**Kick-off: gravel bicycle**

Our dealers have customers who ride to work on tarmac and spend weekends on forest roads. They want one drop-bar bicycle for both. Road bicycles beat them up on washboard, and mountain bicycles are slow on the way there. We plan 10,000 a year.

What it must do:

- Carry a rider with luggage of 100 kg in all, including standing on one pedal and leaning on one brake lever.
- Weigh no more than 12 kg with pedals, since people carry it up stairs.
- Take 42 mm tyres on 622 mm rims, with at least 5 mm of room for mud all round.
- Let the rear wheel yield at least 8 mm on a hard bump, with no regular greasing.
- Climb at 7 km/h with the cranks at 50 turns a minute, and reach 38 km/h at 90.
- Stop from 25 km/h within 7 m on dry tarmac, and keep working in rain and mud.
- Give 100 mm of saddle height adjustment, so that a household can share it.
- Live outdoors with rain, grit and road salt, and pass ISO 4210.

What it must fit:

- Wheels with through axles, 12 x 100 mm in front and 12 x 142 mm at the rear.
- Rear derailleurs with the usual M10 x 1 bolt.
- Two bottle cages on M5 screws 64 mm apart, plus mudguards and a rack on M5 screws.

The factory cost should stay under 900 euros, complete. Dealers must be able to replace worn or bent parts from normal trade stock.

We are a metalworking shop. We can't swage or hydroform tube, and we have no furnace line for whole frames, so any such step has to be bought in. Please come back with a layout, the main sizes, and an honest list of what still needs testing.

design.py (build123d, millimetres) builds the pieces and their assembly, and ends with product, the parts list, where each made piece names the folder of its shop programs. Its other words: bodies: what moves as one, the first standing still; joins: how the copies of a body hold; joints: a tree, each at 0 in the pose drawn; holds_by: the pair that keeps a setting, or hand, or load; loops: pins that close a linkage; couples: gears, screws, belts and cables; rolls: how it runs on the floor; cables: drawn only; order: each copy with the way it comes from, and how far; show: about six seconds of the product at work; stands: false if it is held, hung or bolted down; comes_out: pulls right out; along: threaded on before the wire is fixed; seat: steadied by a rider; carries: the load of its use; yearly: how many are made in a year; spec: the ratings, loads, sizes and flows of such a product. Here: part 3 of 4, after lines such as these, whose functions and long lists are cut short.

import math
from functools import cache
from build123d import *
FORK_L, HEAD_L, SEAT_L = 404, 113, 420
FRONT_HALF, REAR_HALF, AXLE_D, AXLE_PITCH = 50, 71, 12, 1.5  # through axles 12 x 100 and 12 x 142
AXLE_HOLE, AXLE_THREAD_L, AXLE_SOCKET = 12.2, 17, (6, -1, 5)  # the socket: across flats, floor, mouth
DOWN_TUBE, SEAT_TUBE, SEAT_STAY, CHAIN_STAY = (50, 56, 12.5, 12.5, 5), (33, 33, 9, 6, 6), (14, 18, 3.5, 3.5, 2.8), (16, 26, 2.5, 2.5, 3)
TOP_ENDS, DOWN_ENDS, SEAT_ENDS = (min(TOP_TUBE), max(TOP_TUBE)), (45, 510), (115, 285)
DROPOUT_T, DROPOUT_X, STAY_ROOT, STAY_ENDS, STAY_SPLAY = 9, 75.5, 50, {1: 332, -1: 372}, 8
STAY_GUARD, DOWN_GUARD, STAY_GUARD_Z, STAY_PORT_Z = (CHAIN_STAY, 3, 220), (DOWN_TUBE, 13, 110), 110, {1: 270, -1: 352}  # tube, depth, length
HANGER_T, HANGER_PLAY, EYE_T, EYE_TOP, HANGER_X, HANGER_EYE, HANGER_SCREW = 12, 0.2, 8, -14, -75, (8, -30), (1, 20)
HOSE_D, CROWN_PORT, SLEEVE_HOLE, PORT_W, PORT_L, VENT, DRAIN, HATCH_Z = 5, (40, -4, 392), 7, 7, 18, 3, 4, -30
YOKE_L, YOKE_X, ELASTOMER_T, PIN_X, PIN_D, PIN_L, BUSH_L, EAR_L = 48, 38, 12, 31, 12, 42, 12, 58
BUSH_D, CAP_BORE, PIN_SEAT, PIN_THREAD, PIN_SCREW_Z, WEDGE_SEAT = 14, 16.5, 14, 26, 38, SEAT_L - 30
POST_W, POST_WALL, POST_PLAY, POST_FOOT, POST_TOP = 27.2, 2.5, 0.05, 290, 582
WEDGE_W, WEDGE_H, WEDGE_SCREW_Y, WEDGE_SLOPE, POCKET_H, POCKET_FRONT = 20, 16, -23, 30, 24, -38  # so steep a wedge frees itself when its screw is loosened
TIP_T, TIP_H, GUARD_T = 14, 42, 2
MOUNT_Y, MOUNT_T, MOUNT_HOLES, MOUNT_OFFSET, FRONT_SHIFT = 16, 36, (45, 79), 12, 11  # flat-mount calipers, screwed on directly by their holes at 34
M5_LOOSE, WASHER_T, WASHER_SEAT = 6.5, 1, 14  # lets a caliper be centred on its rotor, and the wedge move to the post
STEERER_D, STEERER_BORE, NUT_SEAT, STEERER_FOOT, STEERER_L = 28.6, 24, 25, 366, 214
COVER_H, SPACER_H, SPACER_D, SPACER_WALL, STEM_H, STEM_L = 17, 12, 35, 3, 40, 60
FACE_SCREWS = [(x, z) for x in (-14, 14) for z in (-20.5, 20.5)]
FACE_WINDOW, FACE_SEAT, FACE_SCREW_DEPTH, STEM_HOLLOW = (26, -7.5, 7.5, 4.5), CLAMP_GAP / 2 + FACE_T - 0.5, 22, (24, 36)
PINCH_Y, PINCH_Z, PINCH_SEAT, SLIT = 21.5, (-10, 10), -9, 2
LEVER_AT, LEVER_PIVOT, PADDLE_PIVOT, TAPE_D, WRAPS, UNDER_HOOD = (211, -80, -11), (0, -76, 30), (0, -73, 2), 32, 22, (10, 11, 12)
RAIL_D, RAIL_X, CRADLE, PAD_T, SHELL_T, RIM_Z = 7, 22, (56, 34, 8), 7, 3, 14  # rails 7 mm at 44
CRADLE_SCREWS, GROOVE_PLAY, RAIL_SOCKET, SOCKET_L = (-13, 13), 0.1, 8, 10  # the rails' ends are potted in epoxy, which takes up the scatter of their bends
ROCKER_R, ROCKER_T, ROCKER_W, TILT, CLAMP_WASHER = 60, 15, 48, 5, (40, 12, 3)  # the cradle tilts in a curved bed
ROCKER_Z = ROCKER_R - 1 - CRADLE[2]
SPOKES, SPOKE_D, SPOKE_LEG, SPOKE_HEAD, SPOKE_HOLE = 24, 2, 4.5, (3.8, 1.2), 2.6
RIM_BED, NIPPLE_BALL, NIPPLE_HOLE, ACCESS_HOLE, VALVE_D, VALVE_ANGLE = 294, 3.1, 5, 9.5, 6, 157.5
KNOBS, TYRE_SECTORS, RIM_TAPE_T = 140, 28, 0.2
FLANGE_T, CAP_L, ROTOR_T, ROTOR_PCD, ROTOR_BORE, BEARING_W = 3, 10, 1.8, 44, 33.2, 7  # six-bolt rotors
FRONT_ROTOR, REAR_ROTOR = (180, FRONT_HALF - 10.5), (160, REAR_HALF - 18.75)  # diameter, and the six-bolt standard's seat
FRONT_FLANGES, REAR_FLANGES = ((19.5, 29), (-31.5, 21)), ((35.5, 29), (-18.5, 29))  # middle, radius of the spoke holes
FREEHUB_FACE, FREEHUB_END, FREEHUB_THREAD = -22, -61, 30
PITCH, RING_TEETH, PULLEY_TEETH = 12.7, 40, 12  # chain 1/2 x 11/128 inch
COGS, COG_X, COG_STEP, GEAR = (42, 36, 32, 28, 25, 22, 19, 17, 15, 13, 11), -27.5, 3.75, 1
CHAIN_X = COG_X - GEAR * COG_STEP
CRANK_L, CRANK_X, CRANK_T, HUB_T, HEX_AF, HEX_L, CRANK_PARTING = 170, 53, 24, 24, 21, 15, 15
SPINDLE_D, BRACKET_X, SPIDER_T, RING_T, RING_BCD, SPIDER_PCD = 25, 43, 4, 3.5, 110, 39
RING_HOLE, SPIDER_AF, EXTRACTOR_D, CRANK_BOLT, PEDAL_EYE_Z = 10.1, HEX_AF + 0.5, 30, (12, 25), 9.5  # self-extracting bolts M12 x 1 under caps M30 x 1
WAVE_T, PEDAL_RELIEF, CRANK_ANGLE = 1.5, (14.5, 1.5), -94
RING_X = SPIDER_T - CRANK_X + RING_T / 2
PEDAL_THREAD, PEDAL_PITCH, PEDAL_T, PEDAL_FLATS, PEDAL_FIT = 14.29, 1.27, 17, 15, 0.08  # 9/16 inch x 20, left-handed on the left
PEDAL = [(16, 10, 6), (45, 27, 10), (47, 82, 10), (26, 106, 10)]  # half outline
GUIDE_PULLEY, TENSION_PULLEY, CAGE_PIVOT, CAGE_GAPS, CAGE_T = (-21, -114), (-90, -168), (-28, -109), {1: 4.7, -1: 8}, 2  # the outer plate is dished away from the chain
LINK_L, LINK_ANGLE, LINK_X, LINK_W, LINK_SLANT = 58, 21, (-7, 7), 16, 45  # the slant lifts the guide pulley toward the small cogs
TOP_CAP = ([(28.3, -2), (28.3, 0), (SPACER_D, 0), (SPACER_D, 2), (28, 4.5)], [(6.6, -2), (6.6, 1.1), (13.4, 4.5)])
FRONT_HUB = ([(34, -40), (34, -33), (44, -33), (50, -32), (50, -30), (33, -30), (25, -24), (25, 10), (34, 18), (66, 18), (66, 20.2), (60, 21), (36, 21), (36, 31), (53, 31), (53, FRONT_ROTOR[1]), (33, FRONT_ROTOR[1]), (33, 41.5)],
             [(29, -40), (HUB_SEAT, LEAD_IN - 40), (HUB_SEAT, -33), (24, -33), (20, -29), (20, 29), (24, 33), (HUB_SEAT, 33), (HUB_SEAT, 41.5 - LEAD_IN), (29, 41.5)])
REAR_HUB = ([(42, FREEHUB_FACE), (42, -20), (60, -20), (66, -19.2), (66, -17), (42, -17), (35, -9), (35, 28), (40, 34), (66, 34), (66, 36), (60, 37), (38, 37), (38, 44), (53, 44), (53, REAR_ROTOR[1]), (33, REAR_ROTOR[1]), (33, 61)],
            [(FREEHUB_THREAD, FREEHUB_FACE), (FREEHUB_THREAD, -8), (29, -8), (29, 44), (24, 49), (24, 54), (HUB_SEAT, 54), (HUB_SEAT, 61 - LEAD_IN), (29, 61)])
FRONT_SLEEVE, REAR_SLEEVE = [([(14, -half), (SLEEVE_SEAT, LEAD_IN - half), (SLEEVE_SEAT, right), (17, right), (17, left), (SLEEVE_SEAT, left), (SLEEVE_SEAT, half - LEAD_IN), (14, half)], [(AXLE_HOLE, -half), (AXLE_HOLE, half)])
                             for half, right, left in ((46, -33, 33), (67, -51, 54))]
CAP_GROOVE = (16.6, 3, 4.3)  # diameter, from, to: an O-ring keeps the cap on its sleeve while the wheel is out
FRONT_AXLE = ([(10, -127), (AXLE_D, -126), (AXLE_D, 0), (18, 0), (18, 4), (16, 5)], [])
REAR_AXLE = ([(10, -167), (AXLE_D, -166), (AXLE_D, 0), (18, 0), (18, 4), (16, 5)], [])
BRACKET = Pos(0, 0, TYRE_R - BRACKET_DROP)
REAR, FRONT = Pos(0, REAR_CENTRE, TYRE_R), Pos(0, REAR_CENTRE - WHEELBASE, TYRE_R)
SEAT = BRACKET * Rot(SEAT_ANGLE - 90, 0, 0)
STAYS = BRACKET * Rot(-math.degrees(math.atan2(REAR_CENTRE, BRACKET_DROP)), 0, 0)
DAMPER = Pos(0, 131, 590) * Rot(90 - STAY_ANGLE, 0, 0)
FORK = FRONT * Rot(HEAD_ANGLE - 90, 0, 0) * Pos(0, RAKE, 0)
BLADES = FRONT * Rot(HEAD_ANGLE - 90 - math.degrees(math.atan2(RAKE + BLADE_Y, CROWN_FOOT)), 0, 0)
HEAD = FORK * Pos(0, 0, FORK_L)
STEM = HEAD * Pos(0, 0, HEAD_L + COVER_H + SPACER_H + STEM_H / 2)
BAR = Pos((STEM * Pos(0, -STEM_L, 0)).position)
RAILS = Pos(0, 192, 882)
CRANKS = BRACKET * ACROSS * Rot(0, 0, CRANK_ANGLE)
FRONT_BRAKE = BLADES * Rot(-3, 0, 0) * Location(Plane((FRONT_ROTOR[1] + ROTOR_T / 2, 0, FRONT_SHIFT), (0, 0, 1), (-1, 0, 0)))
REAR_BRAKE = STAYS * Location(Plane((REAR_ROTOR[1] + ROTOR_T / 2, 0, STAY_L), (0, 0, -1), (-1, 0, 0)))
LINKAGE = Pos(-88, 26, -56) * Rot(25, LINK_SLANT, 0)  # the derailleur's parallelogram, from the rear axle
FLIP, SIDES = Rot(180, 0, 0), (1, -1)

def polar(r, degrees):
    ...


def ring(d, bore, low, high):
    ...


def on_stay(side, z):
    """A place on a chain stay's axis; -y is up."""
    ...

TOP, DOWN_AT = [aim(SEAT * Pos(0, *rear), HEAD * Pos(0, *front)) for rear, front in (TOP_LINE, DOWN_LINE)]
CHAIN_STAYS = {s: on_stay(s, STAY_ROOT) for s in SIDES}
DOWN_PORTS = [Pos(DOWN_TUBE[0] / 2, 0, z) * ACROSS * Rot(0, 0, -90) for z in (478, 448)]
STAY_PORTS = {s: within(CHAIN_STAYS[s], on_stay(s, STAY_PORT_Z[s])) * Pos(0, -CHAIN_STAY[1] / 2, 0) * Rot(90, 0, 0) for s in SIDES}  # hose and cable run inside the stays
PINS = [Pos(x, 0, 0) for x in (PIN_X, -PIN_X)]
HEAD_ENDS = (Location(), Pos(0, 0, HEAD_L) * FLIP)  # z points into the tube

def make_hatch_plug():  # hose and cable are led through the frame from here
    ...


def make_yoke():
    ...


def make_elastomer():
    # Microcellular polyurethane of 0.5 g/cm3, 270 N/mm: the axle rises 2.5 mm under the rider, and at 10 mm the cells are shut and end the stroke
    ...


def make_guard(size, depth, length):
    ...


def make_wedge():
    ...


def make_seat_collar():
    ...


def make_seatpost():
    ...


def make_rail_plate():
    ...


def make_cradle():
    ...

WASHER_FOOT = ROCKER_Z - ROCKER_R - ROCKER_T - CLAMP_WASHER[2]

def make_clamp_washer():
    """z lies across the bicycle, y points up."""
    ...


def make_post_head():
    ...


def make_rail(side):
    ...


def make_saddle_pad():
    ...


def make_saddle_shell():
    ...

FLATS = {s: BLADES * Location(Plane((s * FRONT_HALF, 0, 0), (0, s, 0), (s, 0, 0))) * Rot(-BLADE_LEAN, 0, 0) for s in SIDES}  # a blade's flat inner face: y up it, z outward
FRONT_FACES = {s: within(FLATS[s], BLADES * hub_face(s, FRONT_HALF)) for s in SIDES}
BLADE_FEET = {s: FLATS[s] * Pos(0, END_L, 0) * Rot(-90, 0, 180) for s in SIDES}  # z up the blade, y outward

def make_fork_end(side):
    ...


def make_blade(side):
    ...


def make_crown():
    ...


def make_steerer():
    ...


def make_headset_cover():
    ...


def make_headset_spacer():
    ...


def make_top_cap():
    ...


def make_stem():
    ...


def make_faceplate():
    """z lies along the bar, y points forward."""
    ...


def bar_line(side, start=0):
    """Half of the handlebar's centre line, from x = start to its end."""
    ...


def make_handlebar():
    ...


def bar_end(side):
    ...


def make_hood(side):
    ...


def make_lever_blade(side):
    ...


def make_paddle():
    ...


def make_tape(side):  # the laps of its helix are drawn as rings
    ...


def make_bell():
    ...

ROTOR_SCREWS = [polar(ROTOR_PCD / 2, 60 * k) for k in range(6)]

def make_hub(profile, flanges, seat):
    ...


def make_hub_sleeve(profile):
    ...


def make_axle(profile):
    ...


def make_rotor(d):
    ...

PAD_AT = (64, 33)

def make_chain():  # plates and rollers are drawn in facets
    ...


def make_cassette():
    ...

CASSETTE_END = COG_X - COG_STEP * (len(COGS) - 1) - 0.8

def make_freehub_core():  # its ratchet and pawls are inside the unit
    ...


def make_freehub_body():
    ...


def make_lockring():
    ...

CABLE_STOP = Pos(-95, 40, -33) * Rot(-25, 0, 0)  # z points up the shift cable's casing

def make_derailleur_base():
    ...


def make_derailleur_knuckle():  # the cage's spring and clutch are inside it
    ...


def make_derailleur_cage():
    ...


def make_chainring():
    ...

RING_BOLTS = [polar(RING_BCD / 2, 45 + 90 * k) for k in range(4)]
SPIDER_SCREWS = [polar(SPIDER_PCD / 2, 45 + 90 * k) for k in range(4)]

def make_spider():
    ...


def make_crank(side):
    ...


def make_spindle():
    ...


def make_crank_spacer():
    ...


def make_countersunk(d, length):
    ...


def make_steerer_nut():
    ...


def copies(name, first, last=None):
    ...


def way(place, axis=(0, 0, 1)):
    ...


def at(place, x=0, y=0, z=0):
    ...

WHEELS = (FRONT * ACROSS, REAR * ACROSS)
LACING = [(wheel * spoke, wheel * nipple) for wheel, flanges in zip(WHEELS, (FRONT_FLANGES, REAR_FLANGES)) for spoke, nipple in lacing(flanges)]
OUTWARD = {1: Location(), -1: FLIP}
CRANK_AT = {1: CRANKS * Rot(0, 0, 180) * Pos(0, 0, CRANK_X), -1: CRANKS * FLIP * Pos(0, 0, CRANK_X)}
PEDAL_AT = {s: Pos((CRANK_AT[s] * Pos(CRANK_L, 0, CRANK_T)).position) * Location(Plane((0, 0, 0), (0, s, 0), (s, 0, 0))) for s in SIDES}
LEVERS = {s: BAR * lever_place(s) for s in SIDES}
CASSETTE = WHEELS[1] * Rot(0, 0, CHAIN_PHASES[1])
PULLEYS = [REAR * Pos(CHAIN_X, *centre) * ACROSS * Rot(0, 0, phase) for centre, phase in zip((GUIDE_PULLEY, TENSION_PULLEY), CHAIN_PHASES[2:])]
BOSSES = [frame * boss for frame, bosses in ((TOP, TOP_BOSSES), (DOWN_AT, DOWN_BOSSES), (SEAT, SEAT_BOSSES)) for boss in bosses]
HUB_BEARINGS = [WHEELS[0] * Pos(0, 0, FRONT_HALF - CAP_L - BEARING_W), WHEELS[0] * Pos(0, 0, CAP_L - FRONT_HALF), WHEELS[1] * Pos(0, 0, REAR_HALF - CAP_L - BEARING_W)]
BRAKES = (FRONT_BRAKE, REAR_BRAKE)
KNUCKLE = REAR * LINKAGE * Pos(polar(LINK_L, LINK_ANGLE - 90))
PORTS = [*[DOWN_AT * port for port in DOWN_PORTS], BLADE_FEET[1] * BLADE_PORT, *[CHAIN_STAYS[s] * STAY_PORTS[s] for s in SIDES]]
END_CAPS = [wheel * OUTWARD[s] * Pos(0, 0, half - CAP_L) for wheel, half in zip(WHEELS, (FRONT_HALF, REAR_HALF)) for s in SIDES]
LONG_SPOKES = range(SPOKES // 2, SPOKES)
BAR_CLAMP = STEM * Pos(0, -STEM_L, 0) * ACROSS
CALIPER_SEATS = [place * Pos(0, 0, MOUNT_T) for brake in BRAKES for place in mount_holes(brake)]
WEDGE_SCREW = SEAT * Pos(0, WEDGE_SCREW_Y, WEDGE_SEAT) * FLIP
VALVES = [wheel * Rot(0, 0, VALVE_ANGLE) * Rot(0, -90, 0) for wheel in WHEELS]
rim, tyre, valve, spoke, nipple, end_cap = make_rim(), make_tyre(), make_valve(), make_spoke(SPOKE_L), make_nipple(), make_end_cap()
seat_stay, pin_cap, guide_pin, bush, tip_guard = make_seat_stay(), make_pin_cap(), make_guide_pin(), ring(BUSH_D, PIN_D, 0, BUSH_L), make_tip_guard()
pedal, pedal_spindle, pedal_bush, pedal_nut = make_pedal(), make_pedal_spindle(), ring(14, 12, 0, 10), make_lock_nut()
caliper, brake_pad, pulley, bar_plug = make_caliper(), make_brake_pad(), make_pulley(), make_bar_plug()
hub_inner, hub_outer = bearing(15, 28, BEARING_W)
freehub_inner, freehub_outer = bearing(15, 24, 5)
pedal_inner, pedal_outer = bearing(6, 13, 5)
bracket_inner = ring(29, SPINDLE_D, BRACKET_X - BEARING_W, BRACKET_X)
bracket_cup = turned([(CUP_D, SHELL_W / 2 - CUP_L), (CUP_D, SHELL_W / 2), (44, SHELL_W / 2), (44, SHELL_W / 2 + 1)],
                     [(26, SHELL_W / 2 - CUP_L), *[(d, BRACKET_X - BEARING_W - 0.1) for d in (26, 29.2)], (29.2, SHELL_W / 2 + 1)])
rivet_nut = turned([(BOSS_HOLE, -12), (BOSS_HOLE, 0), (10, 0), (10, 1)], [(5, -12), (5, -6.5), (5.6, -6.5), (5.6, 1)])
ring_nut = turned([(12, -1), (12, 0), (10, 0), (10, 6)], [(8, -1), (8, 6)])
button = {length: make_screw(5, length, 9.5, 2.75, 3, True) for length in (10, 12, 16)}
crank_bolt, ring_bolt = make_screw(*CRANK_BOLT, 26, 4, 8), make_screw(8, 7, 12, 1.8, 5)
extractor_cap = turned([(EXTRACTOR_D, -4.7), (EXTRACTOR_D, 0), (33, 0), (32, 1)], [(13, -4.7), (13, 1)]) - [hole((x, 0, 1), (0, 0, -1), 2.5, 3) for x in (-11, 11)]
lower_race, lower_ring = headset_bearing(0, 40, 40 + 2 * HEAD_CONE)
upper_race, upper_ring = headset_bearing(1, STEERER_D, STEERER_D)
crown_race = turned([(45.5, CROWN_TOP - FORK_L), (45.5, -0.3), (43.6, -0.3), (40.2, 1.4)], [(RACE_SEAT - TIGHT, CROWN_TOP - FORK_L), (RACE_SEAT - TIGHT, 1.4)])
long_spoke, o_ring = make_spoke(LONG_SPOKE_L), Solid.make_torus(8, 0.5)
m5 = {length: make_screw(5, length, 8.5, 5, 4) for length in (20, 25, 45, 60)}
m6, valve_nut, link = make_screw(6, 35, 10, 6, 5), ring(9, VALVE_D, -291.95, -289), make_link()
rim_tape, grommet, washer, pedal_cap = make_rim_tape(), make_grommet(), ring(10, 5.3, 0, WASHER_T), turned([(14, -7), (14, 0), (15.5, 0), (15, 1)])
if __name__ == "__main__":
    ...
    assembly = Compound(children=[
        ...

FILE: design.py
        DAMPER * make_yoke(),  # Yoke-1
        DAMPER * Pos(0, 0, -0.5) * make_elastomer(),  # Elastomer-1
        *[DAMPER * pin * guide_pin for pin in PINS],  # Guide pin

        *[DAMPER * pin * Pos(0, 0, PIN_SCREW_Z) * m5[60] for pin in PINS],  # Pin screw
        *[DAMPER * pin * Pos(0, 0, z) * bush for z in (ELASTOMER_T, PIN_L - BUSH_L) for pin in PINS],  # Guide bush
        *[DAMPER * Rot(0, 0, turn) * Pos(PIN_X, 0, EAR_L) * pin_cap for turn in (0, 180)],  # Pin cap
        on_stay(-1, STAY_GUARD_Z) * make_guard(*STAY_GUARD),  # Stay guard-1
        SEAT * Pos(0, 0, HATCH_Z) * make_hatch_plug(),  # Hatch plug-1
        DOWN_AT * Pos(0, 0, DOWN_ENDS[0]) * make_guard(*DOWN_GUARD),  # Down tube guard-1
        *[boss * rivet_nut for boss in BOSSES],  # Rivet nut
        *[boss * Pos(0, 0, 1) * button[16] for boss in BOSSES],  # Accessory screw
        SEAT * Pos(0, 0, POST_FOOT) * make_seatpost(),  # Seatpost-1
        SEAT * Pos(0, WEDGE_SCREW_Y, SEAT_L - 3 - WEDGE_H) * make_wedge(),  # Wedge-1
        WEDGE_SCREW * Pos(0, 0, WASHER_T) * m5[25],  # Wedge screw-1
        SEAT * Pos(0, 0, SEAT_L) * make_seat_collar(),  # Seat collar-1
        RAILS * make_post_head(),  # Post head-1
        RAILS * make_rail_plate(),  # Rail plate-1
        RAILS * make_cradle(),  # Cradle-1
        RAILS * Location(Plane.YZ) * make_clamp_washer(),  # Clamp washer-1
        *[RAILS * Pos(x, 0, WASHER_FOOT) * FLIP * m6 for x in CRADLE_SCREWS],  # Rail screw
        RAILS * make_rail(1),  # Left rail-1
        RAILS * make_rail(-1),  # Right rail-1
        RAILS * Pos(0, 0, RIM_Z) * make_saddle_shell(),  # Saddle shell-1
        RAILS * Pos(0, 0, RIM_Z) * make_saddle_pad(),  # Saddle pad-1
        FORK * make_crown(),  # Crown-1
        BLADE_FEET[1] * make_blade(1),  # Left blade-1
        BLADE_FEET[-1] * make_blade(-1),  # Right blade-1
        FLATS[1] * make_fork_end(1),  # Left fork end-1
        FLATS[-1] * make_fork_end(-1),  # Right fork end-1
        *[FLATS[s] * tip_guard for s in SIDES],  # Tip guard
        FORK * Pos(0, 0, STEERER_FOOT) * make_steerer(),  # Steerer-1
        HEAD * crown_race,  # Crown race-1
        HEAD * lower_race,  # Lower headset race-1
        HEAD * lower_ring,  # Lower headset ring-1
        HEAD * HEAD_ENDS[1] * upper_race,  # Upper headset race-1
        HEAD * HEAD_ENDS[1] * upper_ring,  # Upper headset ring-1
        HEAD * Pos(0, 0, HEAD_L) * make_headset_cover(),  # Headset cover-1
        HEAD * Pos(0, 0, HEAD_L + COVER_H) * make_headset_spacer(),  # Headset spacer-1
        FORK * Pos(0, 0, STEERER_FOOT + STEERER_L) * make_steerer_nut(),  # Steerer nut-1
        STEM * make_stem(),  # Stem-1
        STEM * Pos(0, 0, STEM_H / 2) * make_top_cap(),  # Top cap-1

        STEM * Pos(0, 0, STEM_H / 2 + TOP_CAP[0][-1][1]) * make_countersunk(6, 30),  # Cap screw-1
        *[STEM * Pos(PINCH_SEAT, PINCH_Y, z) * Rot(0, -90, 0) * m5[20] for z in PINCH_Z],  # Pinch screw
        BAR_CLAMP * Rot(0, 0, 180) * make_faceplate(),  # Faceplate-1
        *[STEM * Pos(x, -STEM_L - FACE_SEAT, z) * Rot(90, 0, 0) * m5[20] for x, z in FACE_SCREWS],  # Face screw
        BAR * make_handlebar(),  # Handlebar-1
        BAR * make_tape(1),  # Left tape-1
        BAR * make_tape(-1),  # Right tape-1
        *[BAR * bar_end(s) * bar_plug for s in SIDES],  # Bar plug
        BAR * Pos(40, 0, 0) * Rot(10, 0, 0) * make_bell(),  # Bell-1
        LEVERS[1] * make_hood(1),  # Left hood-1
        LEVERS[-1] * make_hood(-1),  # Right hood-1

        LEVERS[1] * Pos(LEVER_PIVOT) * make_lever_blade(1),  # Left lever-1
        LEVERS[-1] * Pos(LEVER_PIVOT) * make_lever_blade(-1),  # Right lever-1
        LEVERS[-1] * Pos(PADDLE_PIVOT) * make_paddle(),  # Shift paddle-1
        *[brake * caliper for brake in BRAKES],  # Caliper
        *[brake * Pos(PAD_AT) * Rot(0, 0, 27) * OUTWARD[s] * brake_pad for brake in BRAKES for s in SIDES],  # Brake pad
        *[place * washer for place in (*CALIPER_SEATS, WEDGE_SCREW)],  # Washer
        *[place * Pos(0, 0, WASHER_T) * m5[45] for place in CALIPER_SEATS],  # Caliper screw
        *[port * grommet for port in PORTS],  # Grommet
        FORK * Pos(CROWN_PORT) * ring(SLEEVE_HOLE + 0.5, HOSE_D + 0.2, -20, -6),  # Hose sleeve-1
        *[wheel * rim for wheel in WHEELS],  # Rim
        *[wheel * rim_tape for wheel in WHEELS],  # Rim tape
        *[wheel * Rot(0, 0, -90 / KNOBS) * tyre for wheel in WHEELS],  # Tyre
        *[place * valve for place in VALVES],  # Valve
        *[place * valve_nut for place in VALVES],  # Valve nut
        *[place * spoke for k, (place, _) in enumerate(LACING) if k not in LONG_SPOKES],  # Spoke
        *[LACING[k][0] * long_spoke for k in LONG_SPOKES],  # Long spoke
        *[place * nipple for _, place in LACING],  # Nipple
        WHEELS[0] * make_hub(FRONT_HUB, FRONT_FLANGES, FRONT_ROTOR[1]),  # Front hub-1
        WHEELS[1] * make_hub(REAR_HUB, REAR_FLANGES, REAR_ROTOR[1]),  # Rear hub-1
        WHEELS[0] * make_hub_sleeve(FRONT_SLEEVE),  # Front hub sleeve-1
        WHEELS[1] * make_hub_sleeve(REAR_SLEEVE),  # Rear hub sleeve-1
        *[place * hub_inner for place in HUB_BEARINGS],  # Hub bearing inner
        *[place * hub_outer for place in HUB_BEARINGS],  # Hub bearing outer
        *[WHEELS[1] * Pos(0, 0, FREEHUB_END + z) * freehub_inner for z in (5, 0)],  # Freehub bearing inner
        *[WHEELS[1] * Pos(0, 0, FREEHUB_END + z) * freehub_outer for z in (5, 0)],  # Freehub bearing outer
        *[place * end_cap for place in END_CAPS],  # End cap
        *[place * Pos(0, 0, sum(CAP_GROOVE[1:]) / 2) * o_ring for place in END_CAPS],  # O-ring
        WHEELS[0] * Pos(0, 0, FRONT_HALF + TIP_T) * make_axle(FRONT_AXLE),  # Front axle-1
        WHEELS[1] * Pos(0, 0, REAR_HALF + DROPOUT_T) * make_axle(REAR_AXLE),  # Rear axle-1
        WHEELS[0] * Pos(0, 0, FRONT_ROTOR[1]) * make_rotor(FRONT_ROTOR[0]),  # Front rotor-1
        WHEELS[1] * Pos(0, 0, REAR_ROTOR[1]) * make_rotor(REAR_ROTOR[0]),  # Rear rotor-1
        *[wheel * Pos(x, y, seat + ROTOR_T) * button[10] for wheel, (_, seat) in zip(WHEELS, (FRONT_ROTOR, REAR_ROTOR)) for x, y in ROTOR_SCREWS],  # Rotor screw
        WHEELS[1] * make_freehub_core(),  # Freehub core-1
        CASSETTE * make_freehub_body(),  # Freehub body-1
        CASSETTE * make_cassette(),  # Cassette-1
        CASSETTE * Pos(0, 0, CASSETTE_END) * make_lockring(),  # Lockring-1
        REAR * make_derailleur_base(),  # Derailleur base-1
        *[REAR * LINKAGE * Pos(x, 0, 0) * Rot(0, 0, LINK_ANGLE) * Rot(0, 180 * (x > 0), 0) * link for x in LINK_X],  # Derailleur link
        REAR * make_derailleur_knuckle(),  # Derailleur knuckle-1
        REAR * make_derailleur_cage(),  # Derailleur cage-1
        *[place * pulley for place in PULLEYS],  # Pulley
        Location() * make_chain(),  # Chain-1
        *[CRANKS * OUTWARD[s] * bracket_cup for s in SIDES],  # Bracket cup
        *[CRANKS * OUTWARD[s] * bracket_inner for s in SIDES],  # Bracket race
        CRANKS * make_spindle(),  # Spindle-1
        CRANKS * Pos(0, 0, BRACKET_X) * make_crank_spacer(),  # Crank spacer-1
        CRANKS * ring(29, 25.1, CRANK_X - WAVE_T, CRANK_X),  # Wave washer-1
        CRANK_AT[1] * make_crank(1),  # Left crank-1
        CRANK_AT[-1] * make_crank(-1),  # Right crank-1
        *[CRANK_AT[s] * Pos(0, 0, HEX_L) * crank_bolt for s in SIDES],  # Crank bolt
        *[CRANK_AT[s] * Pos(0, 0, HUB_T) * extractor_cap for s in SIDES],  # Extractor cap
        CRANKS * Pos(0, 0, -CRANK_X) * make_spider(),  # Spider-1
        *[CRANKS * Pos(x, y, SPIDER_T - CRANK_X) * button[12] for x, y in SPIDER_SCREWS],  # Spider screw
        CRANKS * Pos(0, 0, SPIDER_T - CRANK_X) * make_chainring(),  # Chainring-1
        *[CRANKS * Pos(x, y, RING_X + RING_T / 2) * FLIP * ring_nut for x, y in RING_BOLTS],  # Chainring nut
        *[CRANKS * Pos(x, y, -CRANK_X) * FLIP * ring_bolt for x, y in RING_BOLTS],  # Chainring bolt
        PEDAL_AT[1] * pedal_spindle,  # Left pedal spindle-1
        PEDAL_AT[-1] * pedal_spindle,  # Right pedal spindle-1
        *[PEDAL_AT[s] * Rot(90, 0, 0) * pedal for s in SIDES],  # Pedal
        *[PEDAL_AT[s] * Pos(0, 0, 11) * pedal_bush for s in SIDES],  # Pedal bush
        *[PEDAL_AT[s] * Pos(0, 0, 82) * pedal_inner for s in SIDES],  # Pedal bearing inner
        *[PEDAL_AT[s] * Pos(0, 0, 82) * pedal_outer for s in SIDES],  # Pedal bearing outer
        *[PEDAL_AT[s] * Pos(0, 0, 87) * pedal_nut for s in SIDES],  # Pedal nut
        *[PEDAL_AT[s] * Pos(0, 0, PEDAL[-1][1]) * pedal_cap for s in SIDES],  # Pedal cap
    ])


def made(material, finish, *names, **more):
    return {name: {"folder": name.lower().replace(" ", "_"), "material": material, "finish": finish, **more} for name in names}


def bought(name, material, finish, grams, *pieces, **more):
    return {piece: {"bought": name, "material": material, "finish": finish, "grams": grams, **more} for piece in pieces}


def standard(name, *pieces, finish="black zinc flake"):
    return {piece: {"bought": name, "finish": finish} for piece in pieces}


def thread(male, d, pitch, start, end):
    return {"male": male, "d": d, "pitch": pitch, "from": list(start), "to": list(end)}


def put(names, start=None, travel=60, **more):
    return {"put": [names] if isinstance(names, str) else names, **({"from": list(start), "travel": travel} if start else {}), **more}


def one(*names):
    return [f"{name}-1" for name in names]


CAST, ALLOY, HARD_ALLOY = "aluminium A356", "aluminium 6061-T6", "aluminium 7075-T6"
GREY, GREEN, BLACK, RUBBER, PLASTIC = "#c3c6c7 paint", "#d3e8d4 paint", "#1b1b1d anodised aluminium", "black rubber", "black plastic"
LEFT, RIGHT = (1, 0, 0), (-1, 0, 0)
STEER, SEAT_WAY, PIN_WAY, STEM_WAY = way(FORK), way(SEAT), way(DAMPER), way(FORK, (0, -1, 0))
outward = {1: LEFT, -1: RIGHT}
named = {1: "Left", -1: "Right"}
number = {1: 1, -1: 2}
SPOKE_NAMES = [*copies("Spoke", 1, LONG_SPOKES[0]), *copies("Long spoke", 1, len(LONG_SPOKES)), *copies("Spoke", LONG_SPOKES[0] + 1, 2 * SPOKES - len(LONG_SPOKES))]


def wheel_copies(n):
    return [*SPOKE_NAMES[SPOKES * n - SPOKES:SPOKES * n], *copies("Nipple", SPOKES * n - SPOKES + 1, SPOKES * n), *copies("Rotor screw", 6 * n - 5, 6 * n), f"Rim-{n}", f"Rim tape-{n}", f"Tyre-{n}", f"Valve-{n}", f"Valve nut-{n}"]


def wheel_steps(n, end):
    steps = [put(f"Rim-{n}", RIGHT, 100)]
    for k in range(SPOKES * n - SPOKES, SPOKES * n):
        spoke, nipple = LACING[k]
        steps += [put(SPOKE_NAMES[k], way(spoke, (1, 0, 0)), 10), put(f"Nipple-{k + 1}", way(nipple, (0, 0, -1)), 45)]
    return [*steps, put(f"Rim tape-{n}", in_place="wound"), put(f"Valve-{n}", way(VALVES[0], (0, 0, -1)), 70), put(f"Valve nut-{n}", way(VALVES[0]), 40), put(f"Tyre-{n}", in_place="opened"),
            put(f"{end} rotor-1", LEFT), put(copies("Rotor screw", 6 * n - 5, 6 * n), LEFT)]


def cap_steps(n):
    out = way(END_CAPS[n - 1])
    return [{"group": f"end cap {n}", "steps": [put(f"End cap-{n}"), put(f"O-ring-{n}", [-v for v in out], 10)]}, put(f"@end cap {n}", out)]


def link_angle(gear):
    return math.degrees(math.asin(math.sin(math.radians(LINK_ANGLE)) + (GEAR - gear) * COG_STEP / math.cos(math.radians(LINK_SLANT)) / LINK_L)) - LINK_ANGLE


def via(body, place, point, heading):
    return [body, at(place, *point), way(place, heading)]


def along_bar(s, turn):
    """From a hood, under the tape, to the bare middle of the bar. Each point has its mm along the tube, its angle below the front and its distance."""
    path, route = bar_line(s), [via("fork", LEVERS[s], (0, -30, 26), (0, 1, 0))]
    for mm, angle, r in ((238, -55, 16), (212, -20, 14), (188, turn, 14), (165, turn, 14), (140, turn, 14), (100, turn, 14), (76, turn, 19)):
        p, heading, (ahead, below) = path @ (mm / path.length), -(path % (mm / path.length)), polar(r, angle)
        front = heading.cross(Vector(0, 0, -s)).normalized()
        route.append(via("fork", BAR, p + front * ahead - heading.cross(front) * s * below, heading))
    return route


def to_pads(brake, body, first):
    """The hose ends at the caliper; drillings in it lead the oil to the outer piston, and across the bridge to the inner one."""
    return [via(body, brake, (88, 40, -9), (-1, 0, 0)), via(f"pad {first + 1}", brake, (*PAD_AT, -5), (0, 1, 0)), via(body, brake, (74, 54, 0), (0, 0, 1)), via(f"pad {first}", brake, (*PAD_AT, 5), (0, -1, 0))]


def front_hose():
    return [via("left lever", LEVERS[1], (0, -76, 35), (0, 1, 0)), *along_bar(1, 15), via("fork", HEAD, (42, -42, 110), (0, 0.3, -1)), *[via("fork", FORK * Pos(CROWN_PORT), (0, 0, z), (0, 0, -1)) for z in (0, -60)],
            *[via("fork", FLATS[1], (*point, 11), (-0.03, -1, 0)) for point in ((4, 305), (2, 245), (0, 195))], via("fork", PORTS[2], (0, 0, -1), (0, 1, 0.85)), via("fork", BLADES, (35, 20, 130), (0.2, 1, -1)), *to_pads(FRONT_BRAKE, "fork", 1)]


def rear_line(s):
    """The rear brake's hose runs inside the left chain stay, the shift cable inside the right."""
    port, outlet = DOWN_AT * DOWN_PORTS[s > 0], CHAIN_STAYS[s] * STAY_PORTS[s]
    start = via("right lever", LEVERS[-1], (0, -76, 35), (0, 1, 0)) if s > 0 else via("paddle", LEVERS[-1], PADDLE_PIVOT, (0, 0.3, 1))
    end = to_pads(REAR_BRAKE, "frame", 3) if s > 0 else [via("frame", REAR, (-87, -38, 15), (-0.4, 1, 0.5)), via("frame", REAR, (-93, 15, 28), (0, 1, -0.1)),
                                                         via("frame", REAR * CABLE_STOP, (0, 0, 12), (0, 0, -1)), via("outer link", REAR * LINKAGE, (-5, -3, 0), (0, -0.4, -1))]
    return [start, *along_bar(-1, 15 + 12 * s), via("fork", BAR, (0, -28, -26 - 4 * s), (1, 0, -0.3)), via("frame", HEAD, (52, 0, 62 - 6 * s), (0, 1, -0.6)), via("frame", port, (0, 0, -1), (0, 1, -0.85)),
            via("frame", port, (0, 45, -20), (0, 1, -0.1)), via("frame", DOWN_AT, (s * 4, 0, 45), (0, 0, -1)), via("frame", STAYS, (s * 10, -17, -3), (s * 0.3, 0.25, 1)),
            via("frame", CHAIN_STAYS[s], (0, 0, 0), (0, 0, 1)), via("frame", outlet, (0, -45, -CHAIN_STAY[1] / 2), (0, 1, 0)), via("frame", outlet, (0, 0, -1), (0, 1, 0.85)), *end]


def pedal_steps(s):
    n = number[s]
    return [{"group": f"{named[s]} pedal", "steps": [
        put(f"Pedal-{n}"), put(f"Pedal bush-{n}", outward[-s]), put([f"Pedal bearing inner-{n}", f"Pedal bearing outer-{n}"], outward[s]),
        put(f"{named[s]} pedal spindle-1", outward[-s], 110), put(f"Pedal nut-{n}", outward[s]), put(f"Pedal cap-{n}", outward[s])]}, put(f"@{named[s]} pedal", outward[s])]


def lever_steps(s):
    side = named[s]
    return [put(f"{side} hood-1", along="Handlebar-1"), put(one(f"{side} lever", *["Shift paddle"] * (s < 0)), way(LEVERS[s], (0, -1, 0)))]


product = {
    "name": "Gravel bicycle",
    "yearly": 10000,
    "pieces": {
        **made(CAST, GREY, "Bracket shell", "Seat cluster", "Head tube", "Left dropout", "Right dropout", "Yoke"),
        **made(ALLOY, GREY, "Top tube", "Down tube", "Seat tube", "Left chain stay", "Right chain stay", "Seat stay"),
        **made(ALLOY, "#ee2a20 paint", "Crown"),
        **made(ALLOY, GREEN, "Left blade", "Right blade", "Left fork end"),
        **made(ALLOY, GREEN, "Right fork end", threads=[thread(False, AXLE_D, AXLE_PITCH, at(FRONT_FACES[-1]), at(FRONT_FACES[-1], z=-TIP_T))]),
        **made(CAST, "black paint", "Wedge", "Post head", "Cradle"),
        **made(ALLOY, BLACK, "Seatpost", "Rail plate", "Clamp washer", "Headset cover", "Headset spacer", "Stem", "Top cap", "Faceplate",
               "Rim", "Front hub", "Rear hub", "End cap", "Crank spacer"),

        **made(ALLOY, BLACK, "Hanger", threads=[thread(False, AXLE_D, AXLE_PITCH, (0, 0, 0), (0, 0, HANGER_T))]),
        **made(HARD_ALLOY, BLACK, "Left crank", "Right crank", threads=[thread(False, PEDAL_THREAD, PEDAL_PITCH, (CRANK_L, 0, PEDAL_EYE_Z), (CRANK_L, 0, CRANK_T - PEDAL_RELIEF[1]))]),
        **made(HARD_ALLOY, BLACK, "Steerer", "Front hub sleeve", "Rear hub sleeve", "Guide pin", "Spider", "Chainring"),
        **{name: entry for end, ((_, tip), *_) in (("Front", FRONT_AXLE[0]), ("Rear", REAR_AXLE[0]))
           for name, entry in made(HARD_ALLOY, BLACK, f"{end} axle", threads=[thread(True, AXLE_D, AXLE_PITCH, (0, 0, tip), (0, 0, tip + AXLE_THREAD_L))]).items()},
        **made("foam", "#4a2c28 rubber", "Elastomer"),
        **made("rubber EPDM", RUBBER, "Pin cap", "Stay guard", "Down tube guard", "Seat collar", "Tip guard", "Hatch plug"),
        **made("alloy steel 42CrMo4", "chrome", "Left rail", "Right rail"),
        **made("stainless steel 304", "blackened steel", "Spoke", "Long spoke", flexible=True),
        **made("stainless steel 420", "stainless steel", "Front rotor", "Rear rotor"),
        **made("alloy steel 42CrMo4", "blackened steel", "Spindle"),
        **made("alloy steel 42CrMo4", "blackened steel", "Left pedal spindle", "Right pedal spindle", threads=[thread(True, PEDAL_THREAD, PEDAL_PITCH, (0, 0, -12.5), (0, 0, 0))]),
        **made("PA6-GF30", PLASTIC, "Pedal", "Saddle shell"),

        **made("foam", "#2a2a2d plastic", "Saddle pad"),
        # Chainring and crank bolts go in with threadlocker
        **standard("ISO10642 M4x12, thread-lock patch", "Hanger screw"),
        **standard("ISO10642 M6x30", "Cap screw"),
        **standard("ISO7380 M5x10, thread-lock patch", "Rotor screw"),
        **standard("ISO7380 M5x12, thread-lock patch", "Spider screw"),
        **standard("ISO7380 M5x16", "Accessory screw"),
        **standard("ISO4762 M5x20", "Pinch screw", "Face screw"),
        **standard("ISO4762 M5x25", "Wedge screw"),
        **standard("ISO4762 M5x45, thread-lock patch", "Caliper screw"),
        **standard("ISO4762 M5x60, thread-lock patch", "Pin screw"),
        **standard("ISO7089 M5", "Washer"),
        **standard("ISO4762 M6x35", "Rail screw"),
        **standard("BEARING 6902", "Hub bearing inner", "Hub bearing outer", finish="steel"),
        **standard("BEARING 6802", "Freehub bearing inner", "Freehub bearing outer", finish="steel"),
        **standard("BEARING 686", "Pedal bearing inner", "Pedal bearing outer", finish="steel"),
        "O-ring": {"bought": "ORING 15x1", "finish": RUBBER},
        **bought("wrapped composite bush 12 x 14 x 12", "steel with PTFE lining", "steel", 3.5, "Guide bush"),
        **bought("wrapped composite bush 12 x 14 x 10", "steel with PTFE lining", "steel", 3, "Pedal bush"),
        **bought("blind rivet nut M5, flat head, sheet 0.5-3", "aluminium", BLACK, 1, "Rivet nut", threads=[thread(False, 5, 0.8, (0, 0, -6.5), (0, 0, -12))]),
        **bought("headset crown race, 1 1/2 inch, 45 degrees", "steel", "blackened steel", 5, "Crown race"),
        **bought("headset bearing IS52/40, 40 x 52 x 7, 45 x 45 degrees", "bearing steel", "steel", 16, "Lower headset race", "Lower headset ring"),
        **bought("headset bearing IS42/28.6, 41.8 x 7, 45 x 45 degrees, with its compression ring", "bearing steel", "steel", 13, "Upper headset race", "Upper headset ring"),
        **bought("ribbed press-in steerer nut for a 25 mm bore, M6", "aluminium", BLACK, 25, "Steerer nut", threads=[thread(False, 6, 1, (0, 0, 1), (0, 0, -35))]),
        **bought("bottom bracket bearing in its PF86 cup, 25 x 41", "bearing steel", PLASTIC, 26, "Bracket cup"),
        **bought("bottom bracket bearing in its PF86 cup, 25 x 41", "bearing steel", "steel", 9, "Bracket race"),
        **bought("crank bolt M12 x 1 x 25", "steel", "blackened steel", 30, "Crank bolt", threads=[thread(True, CRANK_BOLT[0], 1, (0, 0, 0), (0, 0, -CRANK_BOLT[1]))]),
        **bought("self-extracting crank cap M30 x 1", "aluminium", BLACK, 9, "Extractor cap", threads=[thread(True, EXTRACTOR_D, 1, (0, 0, 0), (0, 0, -4.7))]),
        **bought("chainring bolt M8 x 0.75", "steel", "blackened steel", 3, "Chainring bolt", threads=[thread(True, 8, 0.75, (0, 0, 0), (0, 0, -7))]),
        **bought("chainring sleeve nut M8 x 0.75", "steel", "blackened steel", 2, "Chainring nut", threads=[thread(False, 8, 0.75, (0, 0, -1), (0, 0, 6))]),
        **bought("pedal axle lock nut M6, 8 across flats, nylon insert", "steel", "blackened steel", 1, "Pedal nut", threads=[thread(False, 6, 1, (0, 0, 0), (0, 0, 6.5))]),
        **bought("ribbed pedal dust cap 14", "rubber", RUBBER, 1, "Pedal cap"),
        **bought("wave spring washer 25 x 29, free height 2.5", "spring steel", "steel", 1, "Wave washer"),  # preloads the bracket's bearings; drawn as a ring of its fitted height
        **bought("oblong cable port grommet for a 7 x 18 slot", "rubber", RUBBER, 0.5, "Grommet"),  # its barb is left off
        **bought("rubber cable sleeve 5 x 7.5 x 14", "rubber", RUBBER, 0.4, "Hose sleeve"),
        **bought("flared drop handlebar, swaged 6061 tube, 31.8 mm clamp, 420 wide", "aluminium", BLACK, 360, "Handlebar"),
        **bought("self-adhesive tubeless rim tape, 25 wide", "polyester film", PLASTIC, 8, "Rim tape"),
        **bought("handlebar tape, 3 mm foam", "foam", "#28282a rubber", 30, "Left tape", "Right tape"),
        **bought("handlebar end plug", "LDPE", PLASTIC, 3, "Bar plug"),
        **bought("bicycle bell with a 31.8 mm clamp", "aluminium", BLACK, 20, "Bell"),
        **bought("hydraulic drop-bar brake lever, left, with band clamp", "PA6-GF30", "#303033 plastic", 170, "Left hood"),
        **bought("hydraulic drop-bar brake lever, left, with band clamp", "aluminium", BLACK, 40, "Left lever"),
        **bought("hydraulic drop-bar brake and shift lever, right, 11-speed, with band clamp", "PA6-GF30", "#303033 plastic", 210, "Right hood"),
        **bought("hydraulic drop-bar brake and shift lever, right, 11-speed, with band clamp", "aluminium", BLACK, 40, "Right lever"),
        **bought("hydraulic drop-bar brake and shift lever, right, 11-speed, with band clamp", "aluminium", BLACK, 9, "Shift paddle"),
        **bought("hydraulic disc brake caliper, flat mount, two pistons", "aluminium", BLACK, 105, "Caliper",
                 threads=[thread(False, 5, 0.8, (x, MOUNT_Y, -MOUNT_OFFSET), (x, MOUNT_Y + 10.5, -MOUNT_OFFSET)) for x in MOUNT_HOLES]),
        **bought("hydraulic disc brake caliper, flat mount, two pistons", "steel", "grey steel", 8, "Brake pad"),
        **bought("tubeless gravel tyre 42-622", "rubber", RUBBER, 460, "Tyre"),
        **bought("tubeless Presta valve", "aluminium", BLACK, 4, "Valve", threads=[thread(True, VALVE_D, 0.8, (0, 0, -300), (0, 0, -262))]),
        **bought("Presta valve nut", "aluminium", BLACK, 0.3, "Valve nut", threads=[thread(False, VALVE_D, 0.8, (0, 0, -292), (0, 0, -289))]),
        **bought("spoke nipple 14G x 14", "brass", "blackened steel", 1, "Nipple", threads=[thread(False, SPOKE_D, 0.45, (0, 0, -1), (0, 0, 14))]),
        **bought("freehub with three-pawl ratchet, 11-speed splines", "steel", "steel", 55, "Freehub core", threads=[thread(True, FREEHUB_THREAD, 1, (0, 0, FREEHUB_FACE), (0, 0, FREEHUB_FACE + 11))]),
        **bought("freehub with three-pawl ratchet, 11-speed splines", "steel", "blackened steel", 50, "Freehub body", threads=[thread(False, 30.5, 1.06, (0, 0, FREEHUB_END - 0.5), (0, 0, CASSETTE_END + 0.5))]),
        **bought("cassette, 11-speed, 11 to 42 teeth", "steel", "blackened steel", 500, "Cassette"),
        **bought("cassette lockring", "aluminium", BLACK, 6, "Lockring", threads=[thread(True, 30.5, 1.06, (0, 0, 0), (0, 0, 4))]),
        **bought("rear derailleur, 11-speed, long cage with clutch", "aluminium", "aluminium", 50, "Derailleur base",
                 threads=[thread(True, 10, 1, (HANGER_X - EYE_T, *HANGER_EYE), (HANGER_X - 0.5, *HANGER_EYE))]),
        **bought("rear derailleur, 11-speed, long cage with clutch", "aluminium", BLACK, 22, "Derailleur link"),
        **bought("rear derailleur, 11-speed, long cage with clutch", "aluminium", BLACK, 100, "Derailleur knuckle"),
        **bought("rear derailleur, 11-speed, long cage with clutch", "aluminium", BLACK, 50, "Derailleur cage"),
        **bought("rear derailleur, 11-speed, long cage with clutch", "acetal", PLASTIC, 10, "Pulley"),
        **bought("bicycle chain 1/2 x 11/128 inch, 110 links", "steel", "grey steel", 260, "Chain"),
    },
    "bodies": {
        "frame": one("Bracket shell"),
        "fork": [*one("Crown", "Left blade", "Right blade", "Left fork end", "Right fork end", "Steerer", "Crown race", "Lower headset race", "Upper headset race", "Headset cover", "Headset spacer", "Steerer nut", "Stem", "Top cap", "Cap screw",
                      "Faceplate", "Handlebar", "Left tape", "Right tape", "Bell", "Left hood", "Right hood", "Caliper", "Front hub sleeve", "Front axle", "Hose sleeve"), "Grommet-3",
                 *[c for name in ("Tip guard", "Pinch screw", "Bar plug", "Caliper screw", "Washer", "Hub bearing inner", "End cap", "O-ring") for c in copies(name, 1, 2)], *copies("Face screw", 1, 4)],
        "front wheel": [*wheel_copies(1), *one("Front hub", "Front rotor"), *copies("Hub bearing outer", 1, 2)],
        "rear wheel": [*wheel_copies(2), *one("Rear hub", "Rear rotor", "Freehub core"), *copies("Freehub bearing outer", 1, 2), "Hub bearing outer-3"],
        "cassette": one("Freehub body", "Cassette", "Lockring"),
        "post": one("Seatpost", "Post head"),
        "cradle": [*one("Cradle", "Rail plate", "Clamp washer"), *copies("Rail screw", 1, 2)],
        "saddle": one("Left rail", "Right rail", "Saddle shell", "Saddle pad"),
        "outer link": ["Derailleur link-1"], "inner link": ["Derailleur link-2"], "knuckle": ["Derailleur knuckle-1"], "cage": ["Derailleur cage-1"], "paddle": ["Shift paddle-1"],
        "cranks": [*one("Spindle", "Crank spacer", "Wave washer", "Left crank", "Right crank", "Spider", "Chainring", "Left pedal spindle", "Right pedal spindle"),
                   *[c for name in ("Bracket race", "Crank bolt", "Extractor cap", "Pedal bearing inner", "Pedal nut") for c in copies(name, 1, 2)],
                   *[c for name in ("Spider screw", "Chainring nut", "Chainring bolt") for c in copies(name, 1, 4)]],
        **{f"{named[s].lower()} pedal": [f"{name}-{number[s]}" for name in ("Pedal", "Pedal bush", "Pedal bearing outer", "Pedal cap")] for s in SIDES},
        **{f"{named[s].lower()} lever": one(f"{named[s]} lever") for s in SIDES},
        **{f"pulley {n}": [f"Pulley-{n}"] for n in (1, 2)},
        **{f"pad {n}": [f"Brake pad-{n}"] for n in (1, 2, 3, 4)},
    },
    "joins": [
        # TIG welds, dressed smooth. Frame and fork are then heat-treated to T6, machined and painted
        *[[*one(tube, end), "weld"] for tube, *ends in (("Top tube", "Seat cluster", "Head tube"), ("Down tube", "Bracket shell", "Head tube"), ("Seat tube", "Bracket shell", "Seat cluster")) for end in ends],
        *[[*pair, "weld"] for s in SIDES for dropout in one(f"{named[s]} dropout") for pair in (
            one(f"{named[s]} chain stay", "Bracket shell"), (f"{named[s]} chain stay-1", dropout), (f"Seat stay-{number[s]}", dropout), (f"Seat stay-{number[s]}", "Yoke-1"),
            one(f"{named[s]} blade", "Crown"), one(f"{named[s]} fork end", f"{named[s]} blade"))],
        # Epoxy
        *[[*pair, "glue"] for pair in (one("Post head", "Seatpost"), one("Left rail", "Saddle shell"), one("Right rail", "Saddle shell"))],
        # Contact adhesive, or their own adhesive backing
        *[[*pair, "glue"] for pair in (one("Saddle pad", "Saddle shell"), one("Stay guard", "Right chain stay"), one("Down tube guard", "Down tube"), one("Left tape", "Handlebar"), one("Right tape", "Handlebar"),
                                      one("Seat collar", "Seat cluster"), ("Tip guard-1", "Left fork end-1"), ("Tip guard-2", "Right fork end-1"), one("Rim tape", "Rim"), ("Rim tape-2", "Rim-2"))],
        *[[f"Rivet nut-{k + 1}", f"{tube} tube-1", "crimp"] for k, tube in enumerate(["Top"] * 2 + ["Down"] * 3 + ["Seat"] * 2)],  # drawn without the collar that setting folds
        *[[part, "Seat cluster-1", "press"] for part in (*copies("Guide bush", 1, 4), *copies("Pin cap", 1, 2))],  # the bushes are sold oversize and drawn as fitted
        *[[part, "Bracket shell-1", "press"] for part in (*copies("Bracket cup", 1, 2), "Hatch plug-1")],
        *[[*pair, "press"] for pair in (one("Steerer", "Crown"), one("Crown race", "Steerer"), one("Left crank", "Spindle"), one("Right crank", "Spindle"))],
        *[[f"Hub bearing {ring_name}-{k + 1}", f"{end} {part}-1", "press"] for k, end in enumerate(("Front", "Front", "Rear")) for ring_name, part in (("outer", "hub"), ("inner", "hub sleeve"))],
        *[[f"Freehub bearing {ring_name}-{n}", part, "press"] for n in (1, 2) for ring_name, part in (("outer", "Freehub core-1"), ("inner", "Rear hub sleeve-1"))],
        *[[f"{part}-{n}", f"Pedal-{n}", "press"] for n in (1, 2) for part in ("Pedal bush", "Pedal bearing outer", "Pedal cap")],  # the spindle's collar and nut keep bush and bearing in
        # These grip by ribs or barbs, which are drawn as a plain oversize
        *[[*pair, "press"] for pair in (one("Steerer nut", "Steerer"), one("Bar plug", "Handlebar"), ("Bar plug-2", "Handlebar-1"), one("Hose sleeve", "Crown"))],
        *[[f"Grommet-{k + 1}", f"{part}-1", "press"] for k, part in enumerate(("Down tube", "Down tube", "Left blade", "Left chain stay", "Right chain stay"))],
        *[[f"Tyre-{n}", f"Rim tape-{n}", "press"] for n in (1, 2)],  # the beads are tight on the tape, and the air holds them under the rim's hooks
        # The clamps of race, bell and hoods are a split cone and screwed bands within those units, drawn closed
        *[[*pair, "clamp"] for pair in (one("Stem", "Steerer"), one("Upper headset race", "Steerer"), one("Stem", "Handlebar"), one("Bell", "Handlebar"), one("Left hood", "Handlebar"), one("Right hood", "Handlebar"))],
    ],
    "joints": [
        {"name": "steer", "type": "hinge", "on": "frame", "moves": "fork", "at": at(HEAD), "axis": STEER, "range": [-104, 104], "holds_by": "hand"},
        {"name": "front wheel", "type": "hinge", "on": "fork", "moves": "front wheel", "at": at(FRONT), "axis": LEFT},
        {"name": "rear wheel", "type": "hinge", "on": "frame", "moves": "rear wheel", "at": at(REAR), "axis": LEFT},
        {"name": "freewheel", "type": "hinge", "on": "rear wheel", "moves": "cassette", "at": at(REAR), "axis": LEFT, "holds_by": one("Freehub body", "Freehub core")},  # by their pawls, one way only
        {"name": "saddle height", "type": "slide", "on": "frame", "moves": "post", "at": at(SEAT, z=SEAT_L), "axis": SEAT_WAY, "range": [-90.5, SEAT_L - POST_FOOT], "comes_out": True, "holds_by": one("Wedge", "Seatpost")},
        {"name": "saddle tilt", "type": "hinge", "on": "post", "moves": "cradle", "at": at(RAILS, z=ROCKER_Z), "axis": LEFT, "range": [-TILT, TILT], "holds_by": one("Cradle", "Post head")},
        {"name": "saddle reach", "type": "slide", "on": "cradle", "moves": "saddle", "at": at(RAILS), "axis": (0, 1, 0), "range": [-12, 31.5], "holds_by": one("Rail plate", "Left rail")},
        {"name": "paddle", "type": "hinge", "on": "right lever", "moves": "paddle", "at": at(LEVERS[-1], *PADDLE_PIVOT), "axis": way(LEVERS[-1], (0, -1, 0)), "range": [0, 18], "holds_by": "hand"},
        {"name": "shift", "type": "hinge", "on": "frame", "moves": "outer link", "at": at(REAR * LINKAGE, LINK_X[0]), "axis": way(LINKAGE), "range": [link_angle(len(COGS) - 1), link_angle(0)]},
        {"name": "inner link", "type": "hinge", "on": "frame", "moves": "inner link", "at": at(REAR * LINKAGE, LINK_X[1]), "axis": way(LINKAGE)},
        {"name": "knuckle", "type": "hinge", "on": "outer link", "moves": "knuckle", "at": at(KNUCKLE, LINK_X[0]), "axis": way(LINKAGE)},
        # The cage's spring keeps the chain taut: with 110 links the cage stands at -23 degrees on the largest cog and at 73 on the smallest
        {"name": "cage", "type": "hinge", "on": "knuckle", "moves": "cage", "at": at(REAR, CHAIN_X, *CAGE_PIVOT), "axis": LEFT, "range": [-26, 75], "holds_by": "load"},
        {"name": "cranks", "type": "hinge", "on": "frame", "moves": "cranks", "at": at(BRACKET), "axis": LEFT},
        *[{"name": body, "type": "hinge", "on": "cranks", "moves": body, "at": at(PEDAL_AT[s]), "axis": LEFT} for s in SIDES for body in [f"{named[s].lower()} pedal"]],
        *[{"name": body, "type": "hinge", "on": "fork", "moves": body, "at": at(LEVERS[s], *LEVER_PIVOT), "axis": way(LEVERS[s], LEFT), "range": [0, 14], "holds_by": "hand"}
          for s in SIDES for body in [f"{named[s].lower()} lever"]],
        *[{"name": f"pulley {k + 1}", "type": "hinge", "on": "cage", "moves": f"pulley {k + 1}", "at": at(place), "axis": LEFT} for k, place in enumerate(PULLEYS)],
        *[{"name": f"pad {k + 1}", "type": "slide", "on": ("fork", "frame")[k // 2], "moves": f"pad {k + 1}", "at": at(BRAKES[k // 2], *PAD_AT), "axis": (LEFT, RIGHT)[k % 2], "range": [0, 0.3]} for k in range(4)],
    ],
    "loops": [{"between": ["inner link", "knuckle"], "at": at(KNUCKLE, LINK_X[1]), "axis": way(LINKAGE)}],
    "cables": [{"d": HOSE_D, "finish": RUBBER, "through": route} for route in (front_hose(), rear_line(1), rear_line(-1))],
    "stands": False,  # the rider or a stand holds it upright
    "couples": [
        {"follows": "shift", "drive": "paddle", "ratio": link_angle(0) / 18, "cable": True},  # one stroke, one gear; repeated strokes run through all eleven
        {"follows": "rear wheel", "drive": "cranks", "ratio": RING_TEETH / COGS[GEAR], "between": one("Cassette", "Chainring"), "belt": "Chain-1"},
        *[{"follows": f"pulley {n}", "drive": "cranks", "between": [f"Pulley-{n}", "Chainring-1"], "belt": "Chain-1", "crossed": n == 1} for n in (1, 2)],
        *[{"follows": f"pad {k + 1}", "drive": f"{side.lower()} lever", "ratio": 0.3 / 14, "cable": True} for k, side in enumerate(("Left", "Left", "Right", "Right"))],  # by oil in the hoses
    ],
    "rolls": {"along": [0, -1, 0], "wheels": [["front wheel", "Tyre-1"], ["rear wheel", "Tyre-2"]], "driven_by": "rear wheel"},
    "seat": "Saddle pad-1",
    "carries": [{"on": ["Saddle pad-1"], "newtons": 1100}],
    "spec": {
        "grams": 11900,
        "work": [{"drive": "cranks", "by": "foot", "out": "rear wheel", "travel": 360 * RING_TEETH / COGS[GEAR]},
                 {"drive": "left lever", "by": "hand", "out": "pad 1", "travel": 0.3, "newtons": 2500}, {"drive": "right lever", "by": "hand", "out": "pad 3", "travel": 0.3, "newtons": 2500}],
        "loads": [{"on": "Pedal-2", "newtons": 1100, "way": (0, 0, -1)}, {"on": "Left hood-1", "newtons": 500, "way": (0, 0, -1)}],
    },
    "order": [
        put("Bracket shell-1"), put("Seat tube-1", SEAT_WAY), put("Seat cluster-1", SEAT_WAY), put("Down tube-1", way(DOWN_AT)), put("Top tube-1", way(TOP)), put("Head tube-1", STEM_WAY),
        put(one("Left chain stay", "Right chain stay"), way(STAYS)), put(one("Left dropout", "Right dropout"), way(STAYS)),
        put(copies("Seat stay", 1, 2), PIN_WAY, 20), put("Yoke-1", way(DAMPER, (0, 1, 0))),
